We supply motion units to machine builders, who fit them into handling, dispensing and packing machines of their own. They want a short belt-driven linear actuator module, sold bare: each builder adds his own servo motor and reducer, on whichever side of the drive end his machine leaves free.

The module lies flat on a machine frame that supports its whole length. Loads are bolted on top, and lighter tools on one long side. It works two shifts a day in dry halls with some dust and chips, which must be kept out of the drive. Fitters must be able to grease it and re-tension the belt with the load in place. The machine's controller needs a signal at home and at each end of travel.

| Item | Target or limit |
|---|---|
| Volume | 600 a year |
| Stroke | 600 mm |
| Load on top | 100 kg, centre up to 50 mm above the face and 50 mm off the middle |
| Tool on the side | 20 kg, centre up to 100 mm from the face |
| Peak thrust | 1,490 N |
| Speed | at least 1.5 m/s, from a reducer turning at up to 600 rpm |
| Repeatability | within 0.1 mm either way |
| Slow run into either end | 100 kg at 0.4 m/s, no damage |
| Size without motor | at most 1,200 long, 145 wide, 120 high (mm) |
| Mass | at most 18 kg |
| Motor bracket | 68 mm spigot, four M6 on an 86 mm circle |
| Reducer shaft | 14 mm, 5 mm key |
| Machine frame | M8 screws in two rows 40 mm apart, any pitch |
| Tooling, top | M5, rows 68 mm apart, 60 mm pitch; M6 slot nuts, rows 45 mm apart |
| Tooling, side | M5, rows 40 mm apart, 55 mm pitch |
| Signals | 24 V DC |

**Design reasoning**

## Two guides round one belt

1. **Loads.** The top load weighs 981 N and, 50 mm off the middle, rolls the carriage with 49 N m. With about 104 kg moving, peak thrust gives 1,490 / 104 = 14 m/s².

2. **Rails at right angles.** One size 15 rail lies inside the beam under the belt; a second stands on the beam's side. Two rails on top of an 80 mm beam would need 80 + 24 for the blocks + 24 for the carriage = 128 mm, over the 120 allowed. A single rail would take the roll across its own 15 mm: 49 / 0.015 = 3.3 kN. The two ball tracks lie 45.5 mm apart, which brings this to 1.1 kN and gives a side load face.

3. **Block loads.** Each inner block carries (981 + 1,078) / 2 = 1.0 kN. Thrust acts 79 mm below the load's centre and adds at most 1,490 × 79 / 120 = 1.0 kN, with 0.6 kN sideways. The side tool, 172 mm from the belt, puts 1,490 × 172 / 166 = 1.5 kN on each side block. The blocks are rated at 7.8 kN.

4. **Setting the rails free.** The carriage can shift across the slider, and the side plate up and down the carriage, each on a dowel in a slot. They are tightened after the stroke has been run, so the rails don't fight each other.

5. **Length.** 600 stroke + 2 × 5 spare + 240 carriage + 2 × 20 buffers = an 890 mm beam. Two 90 mm end blocks make 1,070.

## Getting the belt past the rail

6. **Forty teeth.** An AT5 pulley of 40 teeth moves 200 mm a turn: 2 m/s at 600 rpm. Thirty teeth would still give 1.5 m/s, but leave 46.5 mm between the belt's toothed faces. Blocks and slider take 35 of that, and the rail's floor and the belt jaws need 27 more. With 41 teeth the belt stands 67.0 mm over its back, and the beam has 66.8.

7. **Belt 50 mm wide, steel cords.** It is set to 1,500 N a span. With the carriage at the drive end, the free spans are 65 and 1,755 mm, so the short one takes 1,490 × 1,755 / 1,820 = 1,437 N of the thrust and reaches 2,937 N. With the thrust the other way it keeps 63 N; set to 1,400 it would go slack. The belt allows 3,500 N; one of 32 mm would allow 2,240. The belt also closes most of the beam's top slot.

8. **Belt ends.** The belt runs 0.6 mm below the slot's lips, too close for a clamp. Each end therefore dips 7 degrees onto a toothed jaw, under a clamp covering its whole width. The jaw's 17 teeth, 13 of them under the clamp, together bear 3,000 N running; 16 would bear 2,824, over 100 N too little. Two M5 screws draw each clamp toward the slider's neck, with 3.6 mm of take-up, and an M6 set screw locks it. All are reached from the carriage's end. Tensioning by a sliding end block would give up its fixed, dowelled seat.

## A motor on either side

9. **Coupling.** Thrust needs 1,490 × 0.0318 = 47.4 N m at the pulley, or 9.5 N m from the motor through a 5:1 reducer. The drive pulley has three coupling jaws cut on each end. A separate coupling half would add about 26 mm to a width of 131, over the 145 allowed. Three polyurethane petals bear 47,400 / 14.35 / 3 / 112 = 9.8 MPa. The hub has a keyway and a clamp, which takes out the key's play.

10. **Bearings.** Two 16008 bearings suit the 68 mm bore that the motor's spigot fixes. The drive pulley's 4.4 kN is 2.2 kN each, against 13 kN.

11. **End blocks.** The bore fills the block from 11.3 to 79.3 mm above the base, so screws into the 80 mm beam can only pass below it. Two M6 do, with two dowels. The belt presses the block home with 3,000 × 0.0453 = 136 N m about its lower edge.

## Ends of travel, signals and grease

12. **Buffers.** Polyurethane buffers meet the slider inside the beam. The end plates meet the blocks after 10 mm of squeeze. The belt jaw's nose then stands 0.5 mm inside the block's belt window, 0.9 mm clear of its edge.

13. **Signals.** Three slotted photo sensors slide along the beam; a flag on the carriage passes through them. Their leads run along the beam, the longest inside a side slot, to one M8 plug. No wire moves.

14. **Grease.** Four oilers, on the carriage's far side and under the side plate, feed the blocks through drilled ways, clear of both load faces.

## Making 600 a year

- **Beam, carriage, side plate (6063), end block (6061):** extruded. The beam alone takes 534 m a year, enough for a die. Rail seats and load faces get 0.4 mm of stock for milling.
- **Pulleys (6061):** turned from bar and hobbed; the tips are then turned true to the journals, as they set the belt's pitch.
- **Flanges:** turned.
- **Slider, jaws, clamps, end plates (6061):** milled.
- **Hub (7075):** turned, broached, milled.
- **Nut strips:** sawn steel flat. **Flag:** laser cut and bent steel. **Top strip:** laser cut aluminium.
- **Covers (PA6), spider (TPU):** moulded.
- **Bought:** rails, blocks, bearings, circlips, belt, buffers, sensors, junction, oilers, O-rings, cover strips, dowels, nuts, screws.

## Assembly, from the beam outward

1. Slide in the nut strips; fit both rails and their cover strips.
2. Screw the slider to the inner blocks and run it on; run on the side blocks. Slide in the slot nuts.
3. Build each pulley into its block between circlips; add the buffer.
4. Thread the belt with the blocks 150 mm off the beam. Clamp its ends there and slide them in.
5. Screw on the blocks. Fit carriage and side plate, run the stroke, tighten. The carriage's screws get threadlocker.
6. Tension, grease, run in, tension again, lock.
7. Fit end plates, strip, flag, sensors, covers, spider and hub.

For a new belt, the end plates and both blocks come off; carriage, rails and load stay.

## Check against the brief

- **Volume:** suits the processes above; not costed.
- **Stroke 600:** met, 610 between buffers. The limits as placed free 576; slid out 13 mm they free 600.
- **Top load, side tool:** within the guides' rating, by item 3; their life over two shifts has yet to be worked out.
- **Thrust 1,490 N:** not yet shown. With the belt at 1,500 N a span it passes only by a hair at the drive end: 1,500 - 1,437 = 63 N before the short span goes slack, and 3,000 - 2,937 = 63 N below the jaw's running rating. The 13 clamped teeth alone bear 2,294 N. Whether fitters can set the tension that closely, within 4%, is to be tested; more clamped teeth, on a longer beam, would widen the margin.
- **Speed:** met, 2 m/s.
- **Repeatability:** to be tested.
- **Slow run into the ends:** to be tested. I estimate 7 mm of squeeze at 0.5 m/s.
- **Size:** met, 1,070 × 131 × 106 mm, with the hub on the side plate's side. On the other side, 72 + 77.5 = 149.5 mm misses the 145, unless the buyer counts the hub with the motor: to be asked. If he doesn't, the hub must be 4.5 mm shorter.
- **Mass:** 15.5 kg estimated; to be weighed.
- **Motor bracket, shaft, frame, tooling, signals:** met as given.
- **Greasing and tensioning under load:** met.
- **Two shifts a day, dust and chips:** to be tested. The belt and the covers close most openings, but the side rail lies open and relies on its blocks' own seals.

Weak spots still open:

- The buffers are no crash stop. To catch a runaway at 1.5 m/s with 100 kg, the limits must trip 79 mm before the buffers, which costs stroke: 610 - 2 × 79 = 452 mm stay free, and the buyer must say whether that will do. The manual that goes with each module must say so, and tell the builder to set the limits in by his drive's stopping distance, or to catch the carriage with shock absorbers on his own frame.
- Above 136 / 0.053 = 2.6 kN on a buffer, the block's two low screws hold it with a lever of only 7 mm. By my squeeze estimate the slow run reaches about 3.0 kN, so this joint must be worked out, and softer buffers fitted if it opens.
- Only 1.1 mm of metal lies between those screws' holes and the bearing bore. If a sum shows that it yields, the holes, and so the screws, must be smaller, and the joint worked out again with them.
- The spider is a special moulding, not a catalogue part. Its 9.8 MPa still needs checking against the material's limit for lasting load; above that, the petals must grow.

design.py (build123d, millimetres) builds the pieces and their assembly, and ends with product, the parts list, where each made piece names the folder of its shop programs. Part 1 of 2:

FILE: design.py
"""Belt-driven linear module, size 80, 600 mm stroke: open version with an inner and a side rail, sold without a motor."""
import math

from build123d import *


# Screws
THREAD_PITCH = {3: 0.5, 4: 0.7, 5: 0.8, 6: 1.0}
TAP_DRILL = {3: 2.5, 4: 3.3, 5: 4.2, 6: 5.0}
CLEARANCE = {3: 3.4, 4: 4.5, 5: 5.5, 6: 6.4}
HEAD_D = {3: 5.5, 4: 7, 5: 8.5, 6: 10}  # ISO 4762
KEY_AF = {3: 2.5, 4: 3, 5: 4, 6: 5}
COUNTERBORE = {3: 6.5, 4: 7.5, 5: 9.5, 6: 11}
CHIP_ROOM = 2.5  # a blind hole is drilled this much deeper than its thread
LEAD_IN = 0.5  # chamfer of bores, journals and spigots
DOWEL_D, DOWEL_L = 5, 14  # ISO 2338 m6
DOWEL_TIGHT, DOWEL_SLIP = DOWEL_D - 0.02, DOWEL_D + 0.02  # reamed: the hole that keeps the dowel, and the one that goes over it
DOWEL_HOLE, DOWEL_LEAD, DOWEL_FLOAT = 7.5, 0.3, 1  # a slot is this much longer than wide

# Belt drive: AT5 belt on two pulleys of 40 teeth, 200 mm a turn
PITCH, TEETH, BELT_W = 5, 40, 50
LEAD = PITCH * TEETH
PITCH_R = LEAD / (2 * math.pi)
PULLEY_R = PITCH_R - 0.61  # over the teeth, to the AT5 standard: js8, true to the journals within 0.05
BELT_BACK, BELT_TOOTH, BELT_TIP, BELT_FLANK = 1.5, 1.2, 2.5, 25
GROOVE_DEPTH, GROOVE_FLOOR = 1.25, 2.7
AXIS_Z = 45.3
BELT_LAND_Z = AXIS_Z + PULLEY_R

# Beam
BEAM_L, BEAM_W, BEAM_H, BEAM_R = 890, 80, 80, 3
DIE_R = 0.4  # least corner of the extrusions
SEAT_STOCK = 0.4  # left by the die on faces that are milled
SLOT_W, LIP_RECESS_W, LIP_RECESS, LIP_Z = 27, 44, 0.2, 78.6
BAY_W, BAY_Z, BAY_CORNER = 65, 55.5, 3.5  # under the lips, for the belt and its clamps
ROOM_W, WEB_Z, WEB_T = 54, 30, 3  # upper cavity and the web under it
RETURN_W, RETURN_Z = 56, 11.8  # lower cavity for the returning belt
KEEL_W, KEEL_Z = 15, 17.5  # boss round the inner rail's nut slot
VOIDS = [(33.5, 48, 7, 9), (0, 6, 20, 6)]  # y, z, width, height
SIDE_SLOT, SIDE_SLOT_Z = (8.2, 2.2, 16.5, 6.8), 25.5  # opening, lip, room, room's depth: slot 8 of the 30 series, whose hammer nuts drop in anywhere
FOOT_SLOT, FOOT_SLOT_Y = (8.2, 3, 13.5, 6), 20  # two mounting slots underneath, for DIN 562 M8 square nuts
ENTRY_X, ENTRY_L, ENTRY_R, ENTRY_DEPTH = 425, 24, 4.5, 4  # lets those nuts in, at both ends of each slot
SENSOR_SLOT, SENSOR_SLOT_Z = (3.4, 1.5, 6.2, 4), 61.5  # for DIN 562 M3 square nuts
NUT_SLOT = (4.6, 2, 9, 6)  # under each rail, for its nut strip
END_SCREW_Y, END_SCREW_Z = 32, 7
END_THREAD = 19
END_DOWEL_Y, END_DOWEL_Z, DOWEL_PORT = 33, 38.5, 4.2

# Guides: size 15, low series
RAIL_L, RAIL_W, RAIL_H = 880, 15, 12.5
RAIL_PITCH, RAIL_HOLES, RAIL_SINK = 60, 15, 5.3  # M4 screws under the cover strip
RAIL_STRIP_W, RAIL_STRIP_T = 13.4, 0.3
SIDE_SEAT_Y, SIDE_RAIL_Z = -37.5, 48.5
INNER_SEAT_Z, INNER_SEAT_W = 28, 17
GUIDE_H, GUIDE_GAP, GUIDE_W, GUIDE_BODY, GUIDE_L, GUIDE_HOLES, GUIDE_THREAD = 24, 4.5, 34, 39.8, 56.8, 26, 6
SIDE_GUIDE_X = 83  # the blocks lie this far to each side of the carriage's middle
INNER_GUIDE_X = 60
GUIDE_PORT = 22.5  # grease port in the top of each end cap
NUT_STRIP_W, NUT_STRIP_T = 8, 4
RAIL_XS = [(k - (RAIL_HOLES - 1) / 2) * RAIL_PITCH for k in range(RAIL_HOLES)]
INNER_GUIDE_SCREWS, SIDE_GUIDE_SCREWS = ([(s * x + u * GUIDE_HOLES / 2, v * GUIDE_HOLES / 2) for s in (-1, 1) for u in (-1, 1) for v in (-1, 1)]
                                         for x in (INNER_GUIDE_X, SIDE_GUIDE_X))

# End blocks, about the pulley's axis
BLOCK_IN, BLOCK_OUT, BLOCK_W, BLOCK_H, BLOCK_CHAMFER = 50, 40, 100, 92, 5
AXIS_X = BEAM_L / 2 + BLOCK_IN
BORE_D = 68  # H7: the bearings' seat and the motor's pilot
MOTOR_PCD, MOTOR_THREAD, MOTOR_LEAD = 86, 12, 0.8  # four M6 on each face, for the motor's flange
END_SINK = 7
WINDOW_W, WINDOW_H, WINDOW_Z, WINDOW_DEPTH = 59, 13, 27.7, 44  # the belt's way in and out: 2.1 clear of its edges, which the flanges stop after 0.9
NOTCH_W, NOTCH_DEPTH, NOTCH_Y = 6, 6, 35  # lets nuts into the sensor slot
BEARING_D, BEARING_B, BEARING_Y = 40, 9, 28  # 16008, and its inner face
BEARING_INNER, BEARING_OUTER, SEAL_T = 49.4, 59.6, 1
CIRCLIP_T, CIRCLIP_GROOVE_D, GROOVE_W = 2.5, 71, 2.65  # DIN 472 68 x 2.5
CIRCLIP_Y = BEARING_Y + BEARING_B  # the grooves leave each pulley 0.3 of end play
SNAP_GROOVE_D, SNAP_DEPTH = 69, 5  # takes a cover's barbs
SNAP_GROOVE_Y = BLOCK_W / 2 - SNAP_DEPTH - GROOVE_W
BUFFER_D, BUFFER_L, BUFFER_Z, BUFFER_STUD, BUFFER_PLATE = 20, 20, 53, 10, 2
BUFFER_THREAD = BUFFER_STUD + 1.5
COVER_D, COVER_T, COVER_WALL, COVER_R = 75, 2.5, 2, 2
COVER_SPIGOT, COVER_SPIGOT_WALL, COVER_PLAY = 7.5, 1.3, 0.15
TAB_W, TAB_SLIT, BARB, BARB_RAMP = 14, 1.5, 0.4, 30  # two sprung tabs
PRY_W, PRY_H, PRY_L = 6, 1, 2.5  # notch for a screwdriver under the rim, at the lower tab

# Pulleys and coupling
FACE_W, PULLEY_BORE = 51.5, 18
JOURNAL_D = BEARING_D + 0.01  # k5
FLANGE_D, FLANGE_T, FLANGE_HUB_D, FLANGE_BORE = 66, 1.25, 48, 40.06
FLANGE_L = BEARING_Y - FACE_W / 2
JAW_D, JAW_L, JAW_ANGLE, JAW_GAP, JAW_LEAD = 39.8, 12.5, 45, 14, 1
PULLEY_JAWS, HUB_JAWS = (0, 120, 240), (60, 180, 300)  # their directions, from the hub's slit
PETALS = 2 * len(HUB_JAWS)
PETAL_ANGLE, PETAL_TIGHT = 360 / PETALS - JAW_ANGLE, 0.4
SPIDER_D, SPIDER_W = 39.4, 12
SPIDER_RING_D, SPIDER_BORE, SPIDER_DRAFT, PIP_D, PIP_R = 17.6, 12, 0.5, 2, 15
HUB_D, HUB_L, HUB_BORE = 40, 26.5, 14  # bore H7 for the reducer's shaft
KEY_W, KEY_DEPTH = 5, 2.3
HUB_SLIT, HUB_SLIT_DEPTH, HUB_SLIT_END, HUB_SAW_D = 1, 15, 14, 50
HUB_SCREW, HUB_SCREW_Z, HUB_SCREW_SEAT, HUB_SINK_D = 6, 7.5, 6, 10.5  # class 12.9 at 13 N m
HUB_SCREW_X = 12
HUB_TURN = 148.5  # the slit's direction, from +x toward +z
HUB_SAW_X = math.sqrt((HUB_SAW_D / 2) ** 2 - (HUB_SAW_D / 2 - HUB_SLIT_DEPTH) ** 2) - HUB_SLIT_END

# Carriage; heights count from the beam's underside
CARRIAGE_X = -5
CARRIAGE_L, CARRIAGE_W, CARRIAGE_Z, TOP_Z = 240, 80, 82, 106
TOP_SLOT, TOP_SLOT_Y = (7, 3, 11, 4), 22.5  # for DIN 562 M6 square nuts
TOP_RECESS_W, TOP_RECESS, TOP_STRIP_T = 25, 1.2, 0.5
TOP_HOLE_Y, TOP_HOLE_XS, TOP_THREAD = 34, (-90, -30, 30, 90), 10
CHANNEL_W, ROOF_Z = 25, 92  # takes the slider's neck and the belt clamps
# The carriage floats across the slider and the side plate up and down the carriage, each on one dowel in a slot,
# so that both rails run free before these screws are tightened.
NECK_SCREW_XS, NECK_SCREW_HOLE, NECK_SEAT_Z, NECK_THREAD = (-27, -11, 11, 27), 6.6, 98, 12
SIDE_SCREW_XS, SIDE_SCREW_Z = (-80, -40, 40, 80), 90.5
SIDE_SEAT, SIDE_THREAD = 8, 14
END_PLATE_T, END_PLATE_W, END_PLATE_Z, END_PLATE_H = 10, 79, 81.5, 24
END_NOTCH_W, END_NOTCH_Y, END_NOTCH_DEPTH = 13, 22.5, 8
END_PLATE_YS, END_PLATE_SCREW_Z, END_PLATE_SINK, END_PLATE_THREAD = (-34.5, 0, 34.5), 101, 3.5, 7

# Side plate
PLATE_Y, PLATE_Z, PLATE_TOP_Y, PLATE_KNEE_Z = -72, 28, -51, 84
PLATE_STEP_Y, PLATE_LIP_Y, PLATE_LIP_Z = -46.5, -58.5, 31
PLATE_SEAT_Y = SIDE_SEAT_Y - GUIDE_H
PLATE_SHOULDER_Z = SIDE_RAIL_Z + GUIDE_W / 2
PLATE_HOLE_XS, PLATE_HOLE_ZS, PLATE_THREAD, PLATE_SINK = (-110, -55, 0, 55, 110), (37, 77), 10, 5.5

# Slider
SLIDER_W, SLIDER_TOP_Z, SLIDER_SINK, SLIDER_LIP = 42, 63, 4.5, 2.5  # the lip lies against the blocks' reference sides
SLIDER_Z = INNER_SEAT_Z + GUIDE_H
SLIDER_R, SLIDER_LEAD = 2, 1
SEAT_L, SEAT_R, STRIKER_Z = 200, 7, 42.5  # beyond the blocks' seat each end reaches down over the rail, and meets the buffer's whole face
NECK_L, NECK_W, NECK_R = 84, 24, 2

# Belt jaws and clamps
# Over the jaw's nose, the knee, each end of the belt dips from under the lips, so that the clamp has room to cover its whole width.
# Seventeen teeth lie in the jaw and bear 3000 N at the running rating of 35.3 N a centimetre; thirteen are under the clamp.
KNEE_X, RAMP, GRIP_TEETH = 130, 7, 17  # the knee moves by whole pitches, to keep the belt in mesh
GRIP_L = GRIP_TEETH * PITCH
TAIL_X = -GRIP_L * math.cos(math.radians(RAMP))  # from the knee, like the other places on jaw and clamp
JAW_W, JAW_NOSE, JAW_FLOOR, JAW_FLANK = 50.8, 0.5, 2.6, 30
JAW_GROOVE_XS = [(k + 0.5) * PITCH - GRIP_L for k in range(GRIP_TEETH)]  # along the ramp
RELIEF_X, RELIEF_H = -12, 5  # under the nose, for the squeezed buffer and the edge of the end block's window
WING_X, WING_T, WING_GAP = -27, 3.5, SLIDER_W + 0.2  # two wings straddle the slider; their ends pass the belt's pull to the clamp's toes
CLAMP_L, CLAMP_W, CLAMP_GAP, CLAMP_SQUEEZE = 65, 63, JAW_W + 0.2, 0.1  # its legs seat on the wings, beside the belt
MOUTH_X = TAIL_X + CLAMP_L
CLAMP_TOP_Z, LUG_TOP_Z = LIP_Z - 0.8, ROOF_Z - 0.1  # the lug slides under the carriage's roof, which holds the clamp down
CLAMP_SCREWS, CLAMP_THREAD = [(WING_X - 6 - 15 * k, s * 28.5) for s in (-1, 1) for k in range(4)[::s]], 7.5
TENSION_Y, TENSION_Z, TENSION_HOLE, TENSION_THREAD = 7, 83, 5.8, 16
LOCK_L, LOCK_THREAD = 20, 21  # a set screw between the tension screws is tightened against the neck, and locks them

# Grease ways
INNER_GREASE_XS, SIDE_GREASE_XS = ((GUIDE_PORT - x, x - GUIDE_PORT) for x in (INNER_GUIDE_X, SIDE_GUIDE_X))
GREASE_D, GREASE_CROSS_D, GREASE_CROSS_Z, GREASE_CROSS_L = 2.5, 4, 95.5, 39
OILER_D, OILER_L, OILER_HOLE = 5, 4, 4.5  # DIN 3410 F
OILER_Y = (PLATE_Y + PLATE_SEAT_Y) / 2  # under the side plate, for an angled nozzle
ORING_BORE, ORING_CORD, ORING_SEAT_D, ORING_SEAT = 2.5, 1.5, 5.8, 1.15

# Sensors
SENSOR_XS = (-302, -276, 302)  # limit, home, limit; each slides in its slot: here the limits trip 17 before the buffers, and 13 further out they free the whole 600
SENSOR_T, SENSOR_W, SENSOR_UP, SENSOR_DOWN, FORK_W, FORK_DEPTH = 6.2, 13.4, 16, 6, 5, 9
EAR_L, EAR_T, EAR_PITCH, PLUG_L = 25.4, 3.5, 19, 14
FLAG_T, FLAG_R, FLAG_L, FLAG_H, FLAG_BEND = 1, 1, 44, 14, 45
FLAG_W = 28  # keeps a limit dark until the end plate would meet the end block
FLAG_SCREW_XS, FLAG_Z, FLAG_KNEE_Z, FLAG_TIP_Z, FLAG_THREAD = (-15, 15), 97, 86, 71, 6.5
FLAG_OFFSET = (SENSOR_W - FLAG_T) / 2  # brings the blade to the middle of the forks
FLAG_DROP = FLAG_OFFSET / math.tan(math.radians(FLAG_BEND))
JUNCTION_X, JUNCTION_L, JUNCTION_H, JUNCTION_SCREWS, JUNCTION_SEAT = -365, 44, 22, 24, 4
LEAD_D, LEAD_PITCH = 3, 6
SLOT_COVER_X = (-290, 240)

TRAVEL = BEAM_L / 2 - BUFFER_L - CARRIAGE_L / 2  # from the middle to each buffer

UP = (Align.CENTER, Align.CENTER, Align.MIN)
DOWN = (Align.CENTER, Align.CENTER, Align.MAX)
X, Y, Z = Vector(1, 0, 0), Vector(0, 1, 0), Vector(0, 0, 1)


def facing(point, out):
    """A place whose z points out of the work."""
    return Plane(origin=point, z_dir=out).location


def mouths(points, out):
    return Locations(*[facing(p, out) for p in points])


def drilled(d, depth, lead=0):
    Cylinder(d / 2, depth, align=DOWN, mode=Mode.SUBTRACT)
    if lead:
        Cone(d / 2, d / 2 + lead, lead, align=DOWN, mode=Mode.SUBTRACT)


def pointed(d, depth):
    """A hole that ends in the point of a 140 degree drill."""
    drilled(d, depth)
    point = d / 2 * math.tan(math.radians(20))
    with Locations((0, 0, -depth)):
        Cone(0, d / 2, point, align=DOWN, mode=Mode.SUBTRACT)


def tapped(m, depth, lead=0):
    drilled(m, depth, lead)
    drilled(TAP_DRILL[m], depth + CHIP_ROOM)


def counterbored(m, sink, depth):
    drilled(COUNTERBORE[m], sink)
    drilled(CLEARANCE[m], depth)


def reamed(d, depth):
    drilled(d, depth, DOWEL_LEAD)
    pointed(round(d - 0.2, 1), depth + 1)


def dowel_slot(point, out, way):
    """Holds a dowel sideways, and leaves it free along way."""
    with Locations(Plane(origin=point, x_dir=way, z_dir=out).location):
        Box(DOWEL_FLOAT, DOWEL_SLIP, DOWEL_HOLE, align=DOWN, mode=Mode.SUBTRACT)
        with GridLocations(DOWEL_FLOAT, 0, 2, 1):
            drilled(DOWEL_SLIP, DOWEL_HOLE, DOWEL_LEAD)


def between(u0, u1, v0, v1, mode=Mode.ADD):
    """A rectangle by its sides."""
    with Locations(((u0 + u1) / 2, (v0 + v1) / 2)):
        Rectangle(abs(u1 - u0), abs(v1 - v0), mode=mode)


def t_slot(sizes, u, v, turn):
    """A T-slot that opens at (u, v), upward before it is turned."""
    opening, lip, room, depth = sizes
    with Locations(Location((u, v), turn)):
        between(-opening / 2, opening / 2, 1, -lip, Mode.SUBTRACT)
        between(-room / 2, room / 2, -lip, -lip - depth, Mode.SUBTRACT)


def polar(r, angle):
    return r * math.cos(math.radians(angle)), r * math.sin(math.radians(angle))


def wedges(d, angle, middles):
    """Triangles that spread from the axis to beyond d."""
    with BuildSketch() as flat:
        for middle in middles:
            Polygon((0, 0), polar(d, middle - angle / 2), polar(d, middle + angle / 2), align=None)
    return flat.sketch


def cut_jaws(root, middles):
    """Leaves a coupling's jaws standing on z = root, with a lead-in along each flank."""
    gaps = wedges(HUB_D, JAW_ANGLE + 2 * PETAL_ANGLE, [middle + JAW_ANGLE + PETAL_ANGLE for middle in middles])
    extrude(Plane.XY.offset(root) * gaps, amount=JAW_L, dir=Z, mode=Mode.SUBTRACT)
    for flank in (middle + s * JAW_ANGLE / 2 for middle in middles for s in (-1, 1)):
        with BuildSketch(Plane.YZ.rotated((0, 0, flank)).shift_origin((0, 0, root + JAW_L))) as lead:
            RegularPolygon(JAW_LEAD, 4)
        extrude(lead.sketch, amount=HUB_D, mode=Mode.SUBTRACT)


def turned(outline):
    """A round body from its half section, as (radius, z) corners."""
    with BuildPart() as body:
        with BuildSketch(Plane.XZ):
            with BuildLine():
                Polyline(*outline, close=True)
            make_face()
        revolve(axis=Axis.Z)
    return body.part


# ---------------------------------------------------------------- frame

def beam_section(stock=0):
    """The extrusion, across y and z; stock stays on the two rail seats and their shoulders."""
    side = BEAM_W / 2
    with BuildSketch() as section:
        with Locations((0, BEAM_H / 2)):
            Rectangle(BEAM_W, BEAM_H)
        between(-SLOT_W / 2, SLOT_W / 2, LIP_Z, BEAM_H, Mode.SUBTRACT)
        between(-BAY_W / 2, BAY_W / 2, BAY_Z, LIP_Z, Mode.SUBTRACT)
        chamfer([section.vertices().sort_by_distance((s * BAY_W / 2, LIP_Z, 0))[0] for s in (-1, 1)], BAY_CORNER)
        between(-ROOM_W / 2, ROOM_W / 2, WEB_Z, BAY_Z, Mode.SUBTRACT)
        between(-RETURN_W / 2, RETURN_W / 2, RETURN_Z, WEB_Z - WEB_T, Mode.SUBTRACT)
        between(-KEEL_W / 2, KEEL_W / 2, KEEL_Z, WEB_Z)
        between(-INNER_SEAT_W / 2 - WEB_T, INNER_SEAT_W / 2 + WEB_T, INNER_SEAT_Z - WEB_T, WEB_Z)
        for s in (-1, 1):
            t_slot(SIDE_SLOT, s * side, SIDE_SLOT_Z, -90 * s)
            t_slot(FOOT_SLOT, s * FOOT_SLOT_Y, 0, 180)
            t_slot(SENSOR_SLOT, s * side, SENSOR_SLOT_Z, -90 * s)
        t_slot(NUT_SLOT, 0, INNER_SEAT_Z, 0)
        t_slot(NUT_SLOT, SIDE_SEAT_Y, SIDE_RAIL_Z, 90)
        fillet([v for v in section.vertices() if abs(v.X) < side - 1 or 1 < v.Y < BEAM_H - 1], DIE_R)
        fillet([v for v in section.vertices() if abs(v.X) > side - 1 and not 1 < v.Y < BEAM_H - 1], BEAM_R)
        between(RAIL_W / 2 - INNER_SEAT_W, RAIL_W / 2 - stock, INNER_SEAT_Z + stock, WEB_Z + 1, Mode.SUBTRACT)
        between(-side, SIDE_SEAT_Y - stock, SIDE_RAIL_Z - RAIL_W / 2 + stock, SENSOR_SLOT_Z, Mode.SUBTRACT)
        between(-LIP_RECESS_W / 2, LIP_RECESS_W / 2, BEAM_H - LIP_RECESS, BEAM_H, Mode.SUBTRACT)
        for y, z, w, h in VOIDS:
            with Locations((y, z)):
                RectangleRounded(w, h, 1.5, mode=Mode.SUBTRACT)
        for s in (-1, 1):
            with Locations((s * END_SCREW_Y, END_SCREW_Z)):
                Circle(TAP_DRILL[6] / 2, mode=Mode.SUBTRACT)
            with Locations((s * END_DOWEL_Y, END_DOWEL_Z)):
                Circle(DOWEL_PORT / 2, mode=Mode.SUBTRACT)
    return section.sketch


def make_beam():
    with BuildPart() as beam:
        extrude(Plane.YZ * beam_section(), amount=BEAM_L / 2, both=True)
        with BuildSketch():
            with GridLocations(2 * ENTRY_X, 2 * FOOT_SLOT_Y, 2, 2):
                RectangleRounded(ENTRY_L, FOOT_SLOT[2], ENTRY_R)
        extrude(amount=ENTRY_DEPTH, mode=Mode.SUBTRACT)
        for end in (-1, 1):
            with mouths([(end * BEAM_L / 2, s * END_SCREW_Y, END_SCREW_Z) for s in (-1, 1)], X * end):
                drilled(6, END_THREAD)
            with mouths([(end * BEAM_L / 2, s * END_DOWEL_Y, END_DOWEL_Z) for s in (-1, 1)], X * end):
                reamed(DOWEL_TIGHT, DOWEL_HOLE)
    return beam.part


def make_nut_strip():
    with BuildPart() as strip:
        Box(RAIL_L, NUT_STRIP_W, NUT_STRIP_T, align=DOWN)
        with Locations(*[(x, 0) for x in RAIL_XS]):
            drilled(4, NUT_STRIP_T)
    return strip.part


def end_block_section(stock=0):
    """The extrusion, across x and z; stock stays on the face toward the beam, and more in the bore."""
    with BuildSketch() as section:
        between(-BLOCK_IN - stock, BLOCK_OUT, -AXIS_Z, BLOCK_H - AXIS_Z)
        chamfer(section.vertices().group_by(Axis.X)[-1].sort_by(Axis.Y)[-1], BLOCK_CHAMFER)
        Circle(BORE_D / 2 - 2.5 * stock, mode=Mode.SUBTRACT)
    return section.sketch


def make_end_block():
    """The same at both ends: the beam lies toward -x, the pulley's axis is y."""
    side = BLOCK_W / 2
    with BuildPart() as block:
        extrude(Plane.XZ * end_block_section(), amount=side, both=True)
        for s in (-1, 1):
            with mouths([(0, s * side, 0)], Y * s):
                drilled(BORE_D, side, LEAD_IN)
                with PolarLocations(MOTOR_PCD / 2, 4, 45):
                    tapped(6, MOTOR_THREAD, MOTOR_LEAD)
            for d, y in ((CIRCLIP_GROOVE_D, CIRCLIP_Y), (SNAP_GROOVE_D, SNAP_GROOVE_Y)):
                with mouths([(0, s * (y + GROOVE_W), 0)], Y * s):
                    drilled(d, GROOVE_W)
        with BuildSketch(Plane.YZ.offset(-BLOCK_IN)):
            with Locations((0, -WINDOW_Z), (0, WINDOW_Z)):
                SlotOverall(WINDOW_W, WINDOW_H)
        extrude(amount=WINDOW_DEPTH, mode=Mode.SUBTRACT)
        with BuildSketch(Plane.YZ.offset(-BLOCK_IN)):
            with Locations((-side, SENSOR_SLOT_Z - AXIS_Z)):
                SlotCenterToCenter(2 * (side - NOTCH_Y), NOTCH_W)
        extrude(amount=NOTCH_DEPTH, mode=Mode.SUBTRACT)
        with mouths([(BLOCK_OUT, s * END_SCREW_Y, END_SCREW_Z - AXIS_Z) for s in (-1, 1)], X):
            counterbored(6, END_SINK, BLOCK_IN + BLOCK_OUT)
        with mouths([(-BLOCK_IN, END_DOWEL_Y, END_DOWEL_Z - AXIS_Z)], -X):
            reamed(DOWEL_SLIP, DOWEL_HOLE)
        dowel_slot((-BLOCK_IN, -END_DOWEL_Y, END_DOWEL_Z - AXIS_Z), -X, Y)
        with mouths([(-BLOCK_IN, 0, BUFFER_Z - AXIS_Z)], -X):
            tapped(6, BUFFER_THREAD)
    return block.part


def make_cover():
    """Its rim lies on z = 0. Two tabs of the spigot snap into a groove of the bore; their ramps let go when the rim is prised up."""
    bore, draft, ramp = BORE_D / 2, 0.1, math.tan(math.radians(BARB_RAMP))
    spigot, floor = bore - COVER_PLAY, COVER_T - COVER_WALL
    inside, root = spigot - COVER_SPIGOT_WALL, COVER_PLAY + 2 * draft
    with BuildPart() as cover:
        with BuildSketch(Plane.XZ):
            with BuildLine():
                Polyline((bore - root, root * ramp - SNAP_DEPTH), (bore + BARB, -BARB * ramp - SNAP_DEPTH), (bore + BARB, -BARB * ramp - SNAP_DEPTH - 0.5),
                         (spigot - draft, -COVER_SPIGOT), (bore - root, -COVER_SPIGOT), close=True)
            make_face()
        revolve(axis=Axis.Z)
        Box(TAB_W, COVER_D, COVER_SPIGOT, align=DOWN, mode=Mode.INTERSECT)
        with BuildSketch(Plane.XZ) as half:
            with BuildLine():
                Polyline((0, COVER_T), (COVER_D / 2, COVER_T), (COVER_D / 2, 0), (spigot, 0), (spigot - draft, -COVER_SPIGOT),
                         (inside + draft, -COVER_SPIGOT), (inside, floor), (0, floor), close=True)
            make_face()
            fillet(half.vertices().group_by(Axis.X)[-1].sort_by(Axis.Y)[-1], COVER_R)
            fillet(half.vertices().sort_by_distance((inside, floor, 0))[0], floor)
        revolve(axis=Axis.Z)
        with GridLocations(TAB_W + TAB_SLIT, 0, 2, 1):
            Box(TAB_SLIT, COVER_D, COVER_SPIGOT, align=DOWN, mode=Mode.SUBTRACT)
        with Locations((0, COVER_D / 2, 0)):
            Box(PRY_W, 2 * PRY_L, PRY_H, align=UP, mode=Mode.SUBTRACT)
    return cover.part


# ---------------------------------------------------------------- drive

def pulley_outline(jaws):
    """Half section of a pulley's journal from its shoulder to the bore, as (radius, z)."""
    seat, bore = JOURNAL_D / 2, PULLEY_BORE / 2
    if jaws:
        tip, r = CIRCLIP_Y + JAW_L, JAW_D / 2
        nose = [(seat, CIRCLIP_Y - LEAD_IN), (r, CIRCLIP_Y), (r, tip - LEAD_IN), (r - LEAD_IN, tip)]
    else:
        tip = CIRCLIP_Y + LEAD_IN
        nose = [(seat, CIRCLIP_Y), (seat - LEAD_IN, tip)]
    return [(seat, FACE_W / 2), *nose, (bore + LEAD_IN, tip), (bore, tip - LEAD_IN)]


def pulley_section():
    """Turned tips and hobbed grooves, to the AT5 standard."""
    rise = GROOVE_DEPTH + 0.5
    mouth = GROOVE_FLOOR / 2 + rise * math.tan(math.radians(BELT_FLANK))
    with BuildSketch() as section:
        Circle(PULLEY_R)
        with PolarLocations(PULLEY_R - GROOVE_DEPTH, TEETH):
            Polygon((0, -GROOVE_FLOOR / 2), (rise, -mouth), (rise, mouth), (0, GROOVE_FLOOR / 2), align=None, mode=Mode.SUBTRACT)
        Circle(PULLEY_BORE / 2, mode=Mode.SUBTRACT)
    return section.sketch


def journal(jaws):
    with BuildPart() as end:
        add(turned([*pulley_outline(jaws), (PULLEY_BORE / 2, FACE_W / 2)]))
        if jaws:
            cut_jaws(CIRCLIP_Y, PULLEY_JAWS)
    return end.part


def pulley(jaws):
    end = journal(jaws)
    with BuildPart() as wheel:
        extrude(pulley_section(), amount=FACE_W / 2, both=True)
        add([end, Rot(180, 0, 0) * end])
    return wheel.part


def make_drive_pulley():
    """Pulley, journals and a coupling half at each end are one piece, so the motor can change sides."""
    return pulley(jaws=True)


def make_idler_pulley():
    return pulley(jaws=False)


FLANGE_OUTLINE = [(FLANGE_BORE / 2 + LEAD_IN, 0), (FLANGE_D / 2 - 1.5, 0), (FLANGE_D / 2, 0.4), (FLANGE_D / 2, FLANGE_T), (FLANGE_HUB_D / 2, FLANGE_T),
                  (FLANGE_HUB_D / 2, FLANGE_L), (FLANGE_BORE / 2, FLANGE_L), (FLANGE_BORE / 2, LEAD_IN)]


def make_pulley_flange():
    """Keeps the belt on the teeth; its hub bears on the bearing's inner ring only."""
    return turned(FLANGE_OUTLINE)


def make_coupling_hub():
    """The motor's shaft enters at z = 0; the slit lies along +x."""
    r, bore, tip = HUB_D / 2, HUB_BORE / 2, HUB_L + JAW_L
    with BuildPart() as hub:
        add(turned([(bore + LEAD_IN, 0), (r - LEAD_IN, 0), (r, LEAD_IN), (r, tip - LEAD_IN), (r - LEAD_IN, tip), (PULLEY_BORE / 2 + LEAD_IN, tip),
                    (PULLEY_BORE / 2, tip - LEAD_IN), (PULLEY_BORE / 2, HUB_L), (bore, HUB_L), (bore, LEAD_IN)]))
        cut_jaws(HUB_L, HUB_JAWS)
        with BuildSketch():
            between(-bore - KEY_DEPTH, 0, -KEY_W / 2, KEY_W / 2)
        extrude(amount=tip, mode=Mode.SUBTRACT)
        with BuildSketch(Plane.XZ):  # the slit runs out beyond the bore
            with Locations((HUB_SAW_X + r, HUB_SLIT_DEPTH - HUB_SAW_D / 2)):
                SlotCenterToCenter(HUB_D, HUB_SAW_D)
        extrude(amount=HUB_SLIT / 2, both=True, mode=Mode.SUBTRACT)
        with BuildSketch(Plane.XY.offset(HUB_SLIT_DEPTH)):  # the cross slit frees the clamping arm
            between(-HUB_D, HUB_D, 0, HUB_D)
        extrude(amount=-HUB_SLIT, mode=Mode.SUBTRACT)
        with mouths([(HUB_SCREW_X, r, HUB_SCREW_Z)], Y):
            drilled(HUB_SINK_D, r - HUB_SCREW_SEAT)
            drilled(CLEARANCE[HUB_SCREW], r)
            drilled(HUB_SCREW, HUB_D)
    return hub.part


def make_spider():
    """Parted at its middle, where each petal is a little wider than the gap between two jaws; the draft crowns it."""
    middles = [(k + 0.5) * 360 / PETALS for k in range(PETALS)]
    with BuildPart() as spider:
        with BuildSketch():
            add(wedges(HUB_D, PETAL_ANGLE + PETAL_TIGHT, middles))
            Circle(SPIDER_D / 2, mode=Mode.INTERSECT)
            Circle(SPIDER_RING_D / 2)
        extrude(amount=SPIDER_W / 2, taper=SPIDER_DRAFT)
        with BuildSketch():
            Circle(SPIDER_BORE / 2)
        extrude(amount=SPIDER_W, taper=-SPIDER_DRAFT, mode=Mode.SUBTRACT)
        with Locations(*[(*polar(PIP_R, middle), SPIDER_W / 2) for middle in middles]):  # pips keep the halves apart
            Cone(PIP_D / 2, PIP_D / 3, (JAW_GAP - SPIDER_W) / 2, align=UP)
        mirror(about=Plane.XY)
    return spider.part


# ---------------------------------------------------------------- carriage

def carriage_section(stock=0):
    """The extrusion, across y and z, from its underside; stock stays on the top, the side plate's face and the channel's roof."""
    high = TOP_Z - CARRIAGE_Z
    with BuildSketch() as section:
        between(-CARRIAGE_W / 2 - stock, CARRIAGE_W / 2, 0, high + stock)
        for s in (-1, 1):
            t_slot(TOP_SLOT, s * TOP_SLOT_Y, high, 0)
        fillet([v for v in section.vertices() if v.Y < high - 1 and (v.Y > 1 or v.X > 0)], DIE_R)
        between(-CHANNEL_W / 2, CHANNEL_W / 2, 0, ROOF_Z - CARRIAGE_Z - stock, Mode.SUBTRACT)
        between(-TOP_RECESS_W / 2, TOP_RECESS_W / 2, high - TOP_RECESS, high + 1, Mode.SUBTRACT)
    return section.sketch


def make_carriage():
    high, roof, side = TOP_Z - CARRIAGE_Z, ROOF_Z - CARRIAGE_Z, CARRIAGE_W / 2
    with BuildPart() as carriage:
        extrude(Plane.YZ * carriage_section(), amount=CARRIAGE_L / 2, both=True)
        with mouths([(x, s * TOP_HOLE_Y, high) for x in TOP_HOLE_XS for s in (-1, 1)], Z):
            tapped(5, TOP_THREAD)
        with mouths([(0, s * TOP_HOLE_Y, high) for s in (-1, 1)], Z):
            reamed(DOWEL_D, DOWEL_HOLE)
        with mouths([(x, 0, high - TOP_RECESS) for x in NECK_SCREW_XS], Z):
            drilled(COUNTERBORE[6], TOP_Z - TOP_RECESS - NECK_SEAT_Z)
            drilled(NECK_SCREW_HOLE, high)
        dowel_slot((0, 0, roof), -Z, Y)
        with mouths([(x, 0, roof) for x in INNER_GREASE_XS], -Z):
            pointed(GREASE_D, GREASE_CROSS_Z - ROOF_Z + 1)
        with mouths([(x, -side, SIDE_SCREW_Z - CARRIAGE_Z) for x in SIDE_SCREW_XS], -Y):
            tapped(5, SIDE_THREAD)
        with mouths([(0, -side, SIDE_SCREW_Z - CARRIAGE_Z)], -Y):
            reamed(DOWEL_TIGHT, DOWEL_HOLE)
        with mouths([(x, side, GREASE_CROSS_Z - CARRIAGE_Z) for x in INNER_GREASE_XS], Y):
            reamed(OILER_D, OILER_HOLE)
            pointed(GREASE_CROSS_D, GREASE_CROSS_L)
        with mouths([(x, side, FLAG_Z - CARRIAGE_Z) for x in FLAG_SCREW_XS], Y):
            tapped(3, FLAG_THREAD)
        for end in (-1, 1):
            with mouths([(end * CARRIAGE_L / 2, y, END_PLATE_SCREW_Z - CARRIAGE_Z) for y in END_PLATE_YS], X * end):
                tapped(3, END_PLATE_THREAD)
    return carriage.part


TOP_STRIP_L, TOP_STRIP_W = CARRIAGE_L - 0.4, TOP_RECESS_W - 0.4


def make_top_strip():
    """The name strip in the carriage's recess covers the slider's screws."""
    with BuildPart() as strip:
        Box(TOP_STRIP_L, TOP_STRIP_W, TOP_STRIP_T, align=UP)
    return strip.part


def side_plate_section(stock=0):
    """The extrusion, across y and z, from the top edge that meets the carriage; stock stays on the load face and the seats."""
    inner = -CARRIAGE_W / 2
    corners = [(inner + stock, TOP_Z), (PLATE_TOP_Y, TOP_Z), (PLATE_Y - stock, PLATE_KNEE_Z - stock), (PLATE_Y - stock, PLATE_Z), (PLATE_LIP_Y, PLATE_Z),
               (PLATE_LIP_Y, PLATE_LIP_Z), (PLATE_SEAT_Y + stock, PLATE_LIP_Z), (PLATE_SEAT_Y + stock, PLATE_SHOULDER_Z - stock),
               (PLATE_STEP_Y, PLATE_SHOULDER_Z - stock), (PLATE_STEP_Y, CARRIAGE_Z), (inner + stock, CARRIAGE_Z)]
    with BuildSketch() as section:
        with BuildLine():
            Polyline(*[(y - inner, z - TOP_Z) for y, z in corners], close=True)
        make_face()
        fillet(section.vertices().group_by(Axis.Y)[0].sort_by(Axis.X)[-1], 1.5)
    return section.sketch


def make_side_plate():
    face, seat = PLATE_Y + CARRIAGE_W / 2, PLATE_SEAT_Y + CARRIAGE_W / 2
    with BuildPart() as plate:
        extrude(Plane.YZ * side_plate_section(), amount=CARRIAGE_L / 2, both=True)
        with mouths([(x, face, SIDE_SCREW_Z - TOP_Z) for x in SIDE_SCREW_XS], -Y):
            counterbored(5, -face - SIDE_SEAT, -face)
        with mouths([(x, face, SIDE_RAIL_Z + v - TOP_Z) for x, v in SIDE_GUIDE_SCREWS], -Y):
            counterbored(4, PLATE_SINK, seat - face)
        with mouths([(x, face, PLATE_HOLE_ZS[0] - TOP_Z) for x in PLATE_HOLE_XS], -Y):
            drilled(5, seat - face)
        with mouths([(x, face, PLATE_HOLE_ZS[1] - TOP_Z) for x in PLATE_HOLE_XS], -Y):
            tapped(5, PLATE_THREAD)
        dowel_slot((0, 0, SIDE_SCREW_Z - TOP_Z), Y, Z)
        with mouths([(x, seat, SIDE_RAIL_Z - TOP_Z) for x in SIDE_GREASE_XS], Y):
            drilled(ORING_SEAT_D, ORING_SEAT)
            pointed(GREASE_D, PLATE_SEAT_Y - OILER_Y + 2)
        with mouths([(x, OILER_Y + CARRIAGE_W / 2, PLATE_Z - TOP_Z) for x in SIDE_GREASE_XS], -Z):
            reamed(OILER_D, OILER_HOLE)
            pointed(GREASE_D, SIDE_RAIL_Z - PLATE_Z + 2)
    return plate.part


def make_end_plate():
    """Lies on z = 0 with its lower edge on y = 0; the notches let nuts into the carriage's T-slots."""
    with BuildPart() as plate:
        with BuildSketch() as outline:
            between(-END_PLATE_W / 2, END_PLATE_W / 2, 0, END_PLATE_H)
            with Locations(*[(s * END_NOTCH_Y, END_PLATE_H) for s in (-1, 1)]):
                Rectangle(END_NOTCH_W, 2 * END_NOTCH_DEPTH, mode=Mode.SUBTRACT)
        extrude(amount=END_PLATE_T)
        with Locations(*[(y, END_PLATE_SCREW_Z - END_PLATE_Z, END_PLATE_T) for y in END_PLATE_YS]):
            counterbored(3, END_PLATE_SINK, END_PLATE_T)
    return plate.part


def make_slider():
    """Lies on the inner guide blocks; its neck rises through the beam's slot into the carriage."""
    base, high = SLIDER_TOP_Z - SLIDER_Z, ROOF_Z - SLIDER_Z
    with BuildPart() as slider:
        with BuildSketch(Plane.XY.offset(base)):
            RectangleRounded(CARRIAGE_L, SLIDER_W, SLIDER_R)
        extrude(amount=STRIKER_Z - SLIDER_TOP_Z)
        chamfer(slider.faces().sort_by(Axis.Z)[-1].edges(), SLIDER_LEAD)
        with BuildSketch(Plane.XY.offset(-SLIDER_LIP)):
            Rectangle(SEAT_L, SLIDER_W)
        extrude(amount=STRIKER_Z - SLIDER_Z, mode=Mode.SUBTRACT)
        with BuildSketch():
            between(-SEAT_L / 2, SEAT_L / 2, -SLIDER_W, GUIDE_W / 2)
            fillet(vertices().group_by(Axis.Y)[-1], SEAT_R)
        extrude(amount=-SLIDER_LIP, mode=Mode.SUBTRACT)
        with BuildSketch(Plane.XY.offset(base)):
            RectangleRounded(NECK_L, NECK_W, NECK_R)
        extrude(amount=high - base)
        chamfer(slider.faces().sort_by(Axis.Z)[-1].edges(), LEAD_IN)
        with Locations(*[(x, y, base) for x, y in INNER_GUIDE_SCREWS]):
            counterbored(4, SLIDER_SINK, base)
        with Locations(*[(x, 0, high) for x in NECK_SCREW_XS]):
            tapped(6, NECK_THREAD)
        with Locations((0, 0, high)):
            reamed(DOWEL_TIGHT, DOWEL_HOLE)
        for z, out in ((high, Z), (0, -Z)):
            with mouths([(x, 0, z) for x in INNER_GREASE_XS], out):
                drilled(ORING_SEAT_D, ORING_SEAT)
                drilled(GREASE_D, high)
        for end in (-1, 1):
            with mouths([(end * NECK_L / 2, s * TENSION_Y, TENSION_Z - SLIDER_Z) for s in (-1, 1)], X * end):
                tapped(5, TENSION_THREAD)
    return slider.part


def make_belt_jaw():
    """The toothed ramp under one end of the belt, with the knee at the origin; it slides on the slider, whose neck lies toward -x."""
    base, slope = SLIDER_TOP_Z - BELT_LAND_Z, math.tan(math.radians(RAMP))
    mouth = JAW_FLOOR + 2 * GROOVE_DEPTH * math.tan(math.radians(JAW_FLANK))
    with BuildPart() as jaw:
        with BuildSketch(Plane.XZ):
            Polygon((TAIL_X, base), (JAW_NOSE, base), (JAW_NOSE, JAW_NOSE * slope), (TAIL_X, TAIL_X * slope), align=None)
            between(RELIEF_X, JAW_NOSE, base, base + RELIEF_H, Mode.SUBTRACT)
            with Locations(*[Location(polar(x, RAMP), RAMP) for x in JAW_GROOVE_XS]):
                Polygon((-mouth / 2, 0), (-JAW_FLOOR / 2, -GROOVE_DEPTH), (JAW_FLOOR / 2, -GROOVE_DEPTH), (mouth / 2, 0), align=None, mode=Mode.SUBTRACT)
        extrude(amount=JAW_W / 2, both=True)
        with BuildSketch(Plane.XY.offset(base)):
            for s in (-1, 1):
                between(TAIL_X, WING_X, s * WING_GAP / 2, s * CLAMP_W / 2)
        extrude(amount=-WING_T)
        with Locations(*[(x, y, base) for x, y in CLAMP_SCREWS]):
            drilled(CLEARANCE[3], WING_T)
    return jaw.part


def make_belt_clamp():
    """Presses the belt's whole width into the jaw, and has the same origin; its lug rises through the beam's slot and takes the tension screws."""
    base, top, lug, screws = (z - BELT_LAND_Z for z in (SLIDER_TOP_Z, CLAMP_TOP_Z, LUG_TOP_Z, TENSION_Z))
    with BuildPart() as clamp:
        with BuildSketch(Plane.XZ):
            between(TAIL_X, MOUTH_X, base, top)
            between(WING_X, MOUTH_X, base - WING_T, base)
        extrude(amount=CLAMP_W / 2, both=True)
        chamfer(clamp.edges().filter_by(Axis.X).group_by(Axis.Z)[-1], BAY_CORNER)
        with BuildSketch(Plane.XY.offset(top)):
            between(TAIL_X, MOUTH_X, -NECK_W / 2, NECK_W / 2)
        extrude(amount=lug - top)
        chamfer(clamp.faces().sort_by(Axis.Z)[-1].edges(), LEAD_IN)
        with BuildSketch(Plane.XY.rotated((0, -RAMP, 0)).offset(BELT_BACK - CLAMP_SQUEEZE)):
            between(-GRIP_L - PITCH, 0, -CLAMP_GAP / 2, CLAMP_GAP / 2)
        extrude(amount=base - top - 2 * WING_T, mode=Mode.SUBTRACT)
        with mouths([(x, y, base) for x, y in CLAMP_SCREWS], -Z):
            tapped(3, CLAMP_THREAD)
        with mouths([(MOUTH_X, s * TENSION_Y, screws) for s in (-1, 1)], X):
            drilled(TENSION_HOLE, CLAMP_L)
        with mouths([(MOUTH_X, 0, screws)], X):
            drilled(CLEARANCE[6], CLAMP_L - LOCK_THREAD)
            drilled(6, CLAMP_L)
    return clamp.part


def make_flag():
    """Its back lies on y = 0, its screws on z = 0; the blade hangs in the sensors' forks."""
    knee, blade = FLAG_KNEE_Z - FLAG_Z, FLAG_T / 2 + FLAG_OFFSET
    with BuildPart() as flag:
        with BuildSketch(Plane.XZ):
            RectangleRounded(FLAG_L, FLAG_H, 2)
        extrude(amount=-FLAG_T)
        with BuildSketch(Plane.YZ):
            with BuildLine():
                FilletPolyline((FLAG_T / 2, 0), (FLAG_T / 2, knee), (blade, knee - FLAG_DROP), (blade, FLAG_TIP_Z - FLAG_Z), radius=FLAG_R + FLAG_T / 2)
            trace(line_width=FLAG_T)
        extrude(amount=FLAG_W / 2, both=True)
        with mouths([(x, FLAG_T, 0) for x in FLAG_SCREW_XS], Y):
            drilled(CLEARANCE[3], FLAG_T)
    return flag.part


# ---------------------------------------------------------------- bought parts

def rail_section(play=0):
    w, waist = RAIL_W / 2 + play, 5.7 + play
    half = [(w, 0), (w, 5.5), (waist, 7), (waist, 9), (w, 10.5 - play), (w, RAIL_H - 0.4 + play), (w - 0.4, RAIL_H + play)]
    with BuildSketch() as section:
        with BuildLine():
            Polyline(*half, *[(-y, z) for y, z in half[::-1]], close=True)
        make_face()
    return Plane.YZ * section.sketch


def make_rail():
    with BuildPart() as rail:
        extrude(rail_section(), amount=RAIL_L / 2, both=True)
        with Locations((0, 0, RAIL_H)):
            Box(RAIL_L, RAIL_STRIP_W, RAIL_STRIP_T, align=DOWN, mode=Mode.SUBTRACT)
        with Locations(*[(x, 0, RAIL_H) for x in RAIL_XS]):
            counterbored(4, RAIL_SINK, RAIL_H)
    return rail.part


def make_rail_strip():
    with BuildPart() as strip:
        Box(RAIL_L, RAIL_STRIP_W - 0.1, RAIL_STRIP_T, align=DOWN)
    return strip.part


def make_guide_block():
    with BuildPart() as block:
        with Locations((0, 0, GUIDE_GAP)):
            Box(GUIDE_BODY, GUIDE_W, GUIDE_H - GUIDE_GAP, align=UP)
        chamfer(block.edges().filter_by(Axis.X), 0.6)
        extrude(rail_section(0.04), amount=GUIDE_L, both=True, mode=Mode.SUBTRACT)
        with Locations((0, 0, GUIDE_H)):
            with GridLocations(GUIDE_HOLES, GUIDE_HOLES, 2, 2):
                drilled(4, GUIDE_THREAD)
    return block.part


def make_guide_cap():
    """Ball return and end seal, on the block's +x end."""
    with BuildPart() as cap:
        with Locations(((GUIDE_L + GUIDE_BODY) / 4, 0, GUIDE_GAP)):
            Box((GUIDE_L - GUIDE_BODY) / 2, GUIDE_W - 0.6, GUIDE_H - GUIDE_GAP, align=UP)
        chamfer(cap.edges().filter_by(Axis.X), 0.6)
        extrude(rail_section(0.1), amount=GUIDE_L, both=True, mode=Mode.SUBTRACT)
        with Locations((GUIDE_PORT, 0, GUIDE_H)):
            drilled(2, GUIDE_H)
    return cap.part


def make_bearing_inner():
    r, out = BEARING_D / 2, BEARING_INNER / 2
    return turned([(r + 0.3, 0), (out, 0), (out, 3), (out - 1, 4), (out - 1, BEARING_B - 4), (out, BEARING_B - 3), (out, BEARING_B), (r + 0.3, BEARING_B), (r, BEARING_B - 0.3), (r, 0.3)])


def make_bearing_outer():
    r, lip, balls, seal = BORE_D / 2, BEARING_OUTER / 2, BEARING_INNER / 2 + 0.03, SEAL_T + 0.3
    half = [(r, 0.3), (r - 0.3, 0), (lip, 0), (lip, seal), (balls, seal), (balls, 3.02), (balls - 1, 4.02)]
    return turned(half + [(x, BEARING_B - z) for x, z in half[::-1]])


def make_bearing_seal():
    lip, rim = BEARING_INNER / 2 + 0.03, BEARING_OUTER / 2
    return turned([(lip, 0), (rim, 0), (rim, SEAL_T), (lip, SEAL_T)])


def make_circlip():
    outer, lug, back, hole, gap = CIRCLIP_GROOVE_D / 2, 7.8, 6.1, 3, 9
    with BuildPart() as ring:
        with BuildSketch():
            Circle(outer)
            with Locations((0, -0.2 * back)):
                Circle(outer - 0.8 * back, mode=Mode.SUBTRACT)
            between(-gap / 2 - 2 * hole, gap / 2 + 2 * hole, -outer, lug - outer + 1)
            Circle(outer, mode=Mode.INTERSECT)
            between(-gap / 2, gap / 2, -outer, 0, Mode.SUBTRACT)
            with Locations(*[(s * (gap / 2 + hole), lug / 2 - outer + 1.5) for s in (-1, 1)]):
                Circle(hole / 2, mode=Mode.SUBTRACT)
        extrude(amount=CIRCLIP_T)
    return ring.part


def belt_point(s, h):
    """The point h above the belt's land, s along its pitch line from the top of the drive pulley toward the idler."""
    run, r = 2 * AXIS_X, PULLEY_R + h
    s %= 2 * run + LEAD
    side = 1 if s < run + LEAD / 2 else -1
    s %= run + LEAD / 2
    turn = max(s - run, 0) / PITCH_R
    return side * (min(s, run) - AXIS_X + r * math.sin(turn)), side * r * math.cos(turn)


def ramp_point(s, h):
    """The point h above a jaw's land, s along its ramp from the knee."""
    point = Vector(s, h).rotate(Axis.Z, RAMP)
    return point.X, point.Y


def make_belt():
    """One length, from the right-hand clamp round the idler and the drive pulley to the left-hand clamp."""
    back = PULLEY_R + BELT_BACK
    start, length = AXIS_X + CARRIAGE_X + KNEE_X, 4 * AXIS_X + LEAD - 2 * KNEE_X  # from knee to knee
    root = BELT_TIP / 2 + BELT_TOOTH * math.tan(math.radians(BELT_FLANK))
    tooth = ((-root, 0), (-BELT_TIP / 2, -BELT_TOOTH), (BELT_TIP / 2, -BELT_TOOTH), (root, 0))
    teeth = [belt_point(start + (k + 0.5) * PITCH + u, h) for k in range(round(length / PITCH)) for u, h in tooth]
    end = [(-BELT_BACK * math.tan(math.radians(RAMP / 2)), BELT_BACK), *[ramp_point(-GRIP_L, h) for h in (BELT_BACK, 0)],
           *[ramp_point(x + u, h) for x in JAW_GROOVE_XS for u, h in tooth], (0, 0)]
    left, right = ([(CARRIAGE_X + s * (KNEE_X + x), PULLEY_R + z) for x, z in end[::s]] for s in (-1, 1))
    corners = [(AXIS_X, back), *right, *teeth, *left, (-AXIS_X, back)]
    with BuildLine() as smooth:
        ThreePointArc((-AXIS_X, back), (-AXIS_X - back, 0), (-AXIS_X, -back))
        Line((-AXIS_X, -back), (AXIS_X, -back))
        ThreePointArc((AXIS_X, -back), (AXIS_X + back, 0), (AXIS_X, back))
    outline = Face(Wire([*Wire.make_polygon(corners, close=False).edges(), *smooth.edges()]))
    with BuildPart() as belt:
        extrude(Plane.XZ.offset(-BELT_W / 2) * outline, amount=BELT_W, dir=-Y, clean=False)
    return belt.part

def make_buffer():
    r = BUFFER_D / 2
    return turned([(0, BUFFER_PLATE), (r, BUFFER_PLATE), (r, BUFFER_L - 1), (r - 1, BUFFER_L), (0, BUFFER_L)])


def make_buffer_stud():
    return turned([(0, -BUFFER_STUD), (2.5, -BUFFER_STUD), (3, 0.5 - BUFFER_STUD), (3, 0), (BUFFER_D / 2, 0), (BUFFER_D / 2, BUFFER_PLATE), (0, BUFFER_PLATE)])


def make_oiler():
    r = OILER_D / 2 + 0.015
    with BuildPart() as oiler:
        add(turned([(1, 0), (r, 0), (r, 0.5 - OILER_L), (r - 0.4, -OILER_L), (1, -OILER_L)]))
        with Locations((0, 0, -1.3)):
            Sphere(1.25)
    return oiler.part


def make_oring():
    with BuildPart() as ring:
        Torus((ORING_BORE + ORING_CORD) / 2, ORING_CORD / 2)
    return ring.part


def make_sensor():
    """Its ears lie on y = 0, their screws on z = 0; the fork opens upward and the socket downward."""
    with BuildPart() as sensor:
        with BuildSketch(Plane.YZ):
            between(0, SENSOR_W, -SENSOR_DOWN, SENSOR_UP)
            between((SENSOR_W - FORK_W) / 2, (SENSOR_W + FORK_W) / 2, SENSOR_UP - FORK_DEPTH, SENSOR_UP, Mode.SUBTRACT)
        extrude(amount=SENSOR_T / 2, both=True)
        chamfer(sensor.edges().filter_by(Axis.Y).group_by(Axis.Z)[-1], 0.6)
        with BuildSketch(Plane.XZ):
            RectangleRounded(EAR_L, SENSOR_T, 1.5)
            with GridLocations(EAR_PITCH, 0, 2, 1):
                Circle(1.6, mode=Mode.SUBTRACT)
        extrude(amount=-EAR_T)
        extrude(Pos(0, SENSOR_W / 2, -SENSOR_DOWN) * plug_key(), amount=4, mode=Mode.SUBTRACT)
    return sensor.part


def plug_key():
    """Outline of the sensor's four-pole socket, with the rib that keys it."""
    with BuildSketch() as key:
        Rectangle(2.6, 10.6)
        between(0, 2, 1, 3)
    return key.sketch


def make_sensor_plug():
    with BuildPart() as plug:
        Box(5, SENSOR_W - 0.4, PLUG_L, align=DOWN)
        chamfer(plug.faces().sort_by(Axis.Z)[0].edges(), 0.8)
        extrude(plug_key(), amount=4)
    return plug.part


def make_junction():
    """Joins the three sensor leads to one keyed M8 plug; its back lies on z = 0."""
    with BuildPart() as junction:
        with BuildSketch():
            RectangleRounded(JUNCTION_L, JUNCTION_H, 2)
        extrude(amount=SENSOR_W)
        chamfer(junction.faces().sort_by(Axis.Z)[-1].edges(), 1)
        with Locations((0, 0, SENSOR_W)):
            with GridLocations(JUNCTION_SCREWS, 0, 2, 1):
                counterbored(4, SENSOR_W - JUNCTION_SEAT, SENSOR_W)
        with mouths([(-JUNCTION_L / 2, 0, SENSOR_W / 2)], -X):
            Cylinder(4, 10, align=UP)
            with Locations((0, 0, 10)):
                drilled(5.8, 7)
            with Locations((2.9, 0, 0)):
                Box(1.2, 1, 9, align=UP)
            with PolarLocations(1.5, 5, 36):
                Cylinder(0.3, 8, align=UP)
        with mouths([(JUNCTION_L / 2, k * LEAD_PITCH, SENSOR_W / 2) for k in (-1, 0, 1)], X):
            Cone(2.6, 2.1, 5, align=UP)
    return junction.part


def square_nut(side, high, m):
    with BuildPart() as nut:
        Box(side, side, high, align=DOWN)
        chamfer(nut.edges().filter_by(Axis.X), 0.2)
        drilled(m, high)
    return nut.part


def make_sensor_nut():
    return square_nut(5.5, 1.8, 3)


def make_slot_nut():
    return square_nut(13, 4, 4)


def make_slot_cover():
    """Clips into an 8 mm slot, flush with the face at z = 0."""
    w, lip = SIDE_SLOT[0] / 2, SIDE_SLOT[1]
    half = [(w, 0), (w, -lip), (w + 0.4, -lip - 0.3), (w - 0.3, -lip - 1.5), (w - 0.7, -lip - 1.5), (w - 0.7, -0.8)]
    with BuildPart() as cover:
        with BuildSketch(Plane.YZ):
            with BuildLine():
                Polyline(*half, *[(-y, z) for y, z in half[::-1]], close=True)
            make_face()
        extrude(amount=SLOT_COVER_X[1] - SLOT_COVER_X[0])
    return cover.part


def hex_socket(af, depth):
    with BuildSketch() as socket:
        RegularPolygon(af / 2, 6, major_radius=False)
    return Solid.extrude(socket.face(), (0, 0, -depth))


def make_cap_screw(m, length):
    r, head, edge = m / 2, HEAD_D[m] / 2, m / 10
    with BuildPart() as screw:
        add(turned([(0, -length), (r - edge, -length), (r, edge - length), (r, 0), (head, 0), (head, m - edge), (head - edge, m), (0, m)]))
        add(Pos(0, 0, m) * hex_socket(KEY_AF[m], 0.55 * m), mode=Mode.SUBTRACT)
    return screw.part


def make_set_screw(m, length):
    r, edge = m / 2, m / 10
    with BuildPart() as screw:
        add(turned([(0, -length), (r - edge, -length), (r, edge - length), (r, 0), (0, 0)]))
        add(hex_socket(m / 2, 0.6 * m), mode=Mode.SUBTRACT)
    return screw.part


def make_dowel():
    r = DOWEL_D / 2
    return turned([(0, 0), (r - 0.5, 0), (r, 0.5), (r, DOWEL_L - 0.5), (r - 0.5, DOWEL_L), (0, DOWEL_L)])


def copies(name, *numbers):
    return [f"{name}-{n}" for n in numbers]


def span(name, first, last):
    return copies(name, *range(first, last + 1))


def put(names, way=None, travel=30):
    return {"put": names, "from": list(way), "travel": travel} if way else {"put": names}


def thread(m, start, end, male=False):
    return {"male": male, "d": m, "pitch": THREAD_PITCH[m], "from": list(start), "to": list(end)}


if __name__ == "__main__":
    SCREWS = {"Rail screw": (4, 14), "End block screw": (6, 100), "Slider screw": (4, 12), "Carriage screw": (6, 16), "Guide screw": (4, 10),
              "Side plate screw": (5, 20), "End plate screw": (3, 12), "Clamp screw": (3, 10), "Tension screw": (5, 80), "Hub screw": (HUB_SCREW, 16),
              "Flag screw": (3, 6), "Sensor screw": (3, 8), "Junction screw": (4, 12)}
    screw = {name: make_cap_screw(*size) for name, size in SCREWS.items()}
    end_block, cover, flange, end_plate, jaw, clamp = make_end_block(), make_cover(), make_pulley_flange(), make_end_plate(), make_belt_jaw(), make_belt_clamp()
    rail, rail_strip, nut_strip, guide, guide_cap = make_rail(), make_rail_strip(), make_nut_strip(), make_guide_block(), make_guide_cap()
    inner, outer, seal, circlip, buffer, stud = make_bearing_inner(), make_bearing_outer(), make_bearing_seal(), make_circlip(), make_buffer(), make_buffer_stud()
    sensor, plug, sensor_nut, slot_nut = make_sensor(), make_sensor_plug(), make_sensor_nut(), make_slot_nut()
    dowel, oiler, oring, lock_screw = make_dowel(), make_oiler(), make_oring(), make_set_screw(6, LOCK_L)

    WALL = BEAM_W / 2
    car = Pos(CARRIAGE_X, 0, 0)
    seats = [Pos(0, 0, INNER_SEAT_Z), Pos(0, SIDE_SEAT_Y, SIDE_RAIL_Z) * Rot(90, 0, 0)]  # inner rail, side rail
    guides = [car * seat * Pos(s * x, 0, 0) for seat, x in zip(seats, (INNER_GUIDE_X, SIDE_GUIDE_X)) for s in (-1, 1)]
    ends = [Pos(-AXIS_X, 0, AXIS_Z) * Rot(0, 0, 180), Pos(AXIS_X, 0, AXIS_Z)]  # drive end, idler end
    shafts = [Pos(s * AXIS_X, 0, AXIS_Z) * Rot(-90, 0, -HUB_TURN) for s in (-1, 1)]  # z along +y
    sides = [Pos(e * AXIS_X, 0, AXIS_Z) * Rot(-90 * s, 0, 90 + 90 * s) for e in (-1, 1) for s in (-1, 1)]  # z outward from each pulley's middle
    hub = shafts[0] * Pos(0, 0, -CIRCLIP_Y - JAW_GAP - HUB_L)
    clamps = [car * Pos(s * KNEE_X, 0, 0) * Rot(0, 0, 90 - 90 * s) for s in (-1, 1)]
    plates = [car * Plane((s * CARRIAGE_L / 2, 0, END_PLATE_Z), x_dir=Y * s, z_dir=X * s).location for s in (-1, 1)]
    far_slot = Pos(0, WALL, SIDE_SLOT_Z) * Rot(-90, 0, 0)
    ears = [facing((x + s * EAR_PITCH / 2, WALL, SENSOR_SLOT_Z), Y) for x in SENSOR_XS for s in (-1, 1)]
    junction_holes = [far_slot * Pos(JUNCTION_X + s * JUNCTION_SCREWS / 2, 0, 0) for s in (-1, 1)]
    ORING_Z = ORING_SEAT / 2

    assembly = Compound(children=[
        Pos(0, 0, 0) * make_beam(),  # Beam-1
        *[seat * Pos(0, 0, -NUT_SLOT[1]) * nut_strip for seat in seats],  # Nut strip
        *[seat * rail for seat in seats],  # Rail
        *[seat * Pos(x, 0, RAIL_H - RAIL_SINK) * screw["Rail screw"] for seat in seats for x in RAIL_XS],  # Rail screw
        *[seat * Pos(0, 0, RAIL_H) * rail_strip for seat in seats],  # Rail strip
        *[end * end_block for end in ends],  # End block
        *[end * facing((BLOCK_OUT - END_SINK, s * END_SCREW_Y, END_SCREW_Z - AXIS_Z), X) * screw["End block screw"] for end in ends for s in (-1, 1)],  # End block screw
        *[end * facing((-BLOCK_IN - DOWEL_HOLE, s * END_DOWEL_Y, END_DOWEL_Z - AXIS_Z), X) * dowel for end in ends for s in (-1, 1)],  # Dowel
        *[end * facing((-BLOCK_IN, 0, BUFFER_Z - AXIS_Z), -X) * buffer for end in ends],  # Buffer
        *[end * facing((-BLOCK_IN, 0, BUFFER_Z - AXIS_Z), -X) * stud for end in ends],  # Buffer stud
        shafts[0] * make_drive_pulley(),  # Drive pulley-1
        shafts[1] * make_idler_pulley(),  # Idler pulley-1
        *[side * Pos(0, 0, FACE_W / 2) * flange for side in sides],  # Pulley flange
        *[side * Pos(0, 0, BEARING_Y) * inner for side in sides],  # Bearing inner ring
        *[side * Pos(0, 0, BEARING_Y) * outer for side in sides],  # Bearing outer ring
        *[side * Pos(0, 0, BEARING_Y + z) * seal for side in sides for z in (0.3, BEARING_B - SEAL_T - 0.3)],  # Bearing seal
        *[side * Pos(0, 0, CIRCLIP_Y) * Rot(0, 0, 180) * circlip for side in sides],  # Circlip
        *[Plane((e * AXIS_X, s * BLOCK_W / 2, AXIS_Z), x_dir=X * s, z_dir=Y * s).location * cover for e, s in ((-1, 1), (1, -1), (1, 1))],  # Cover
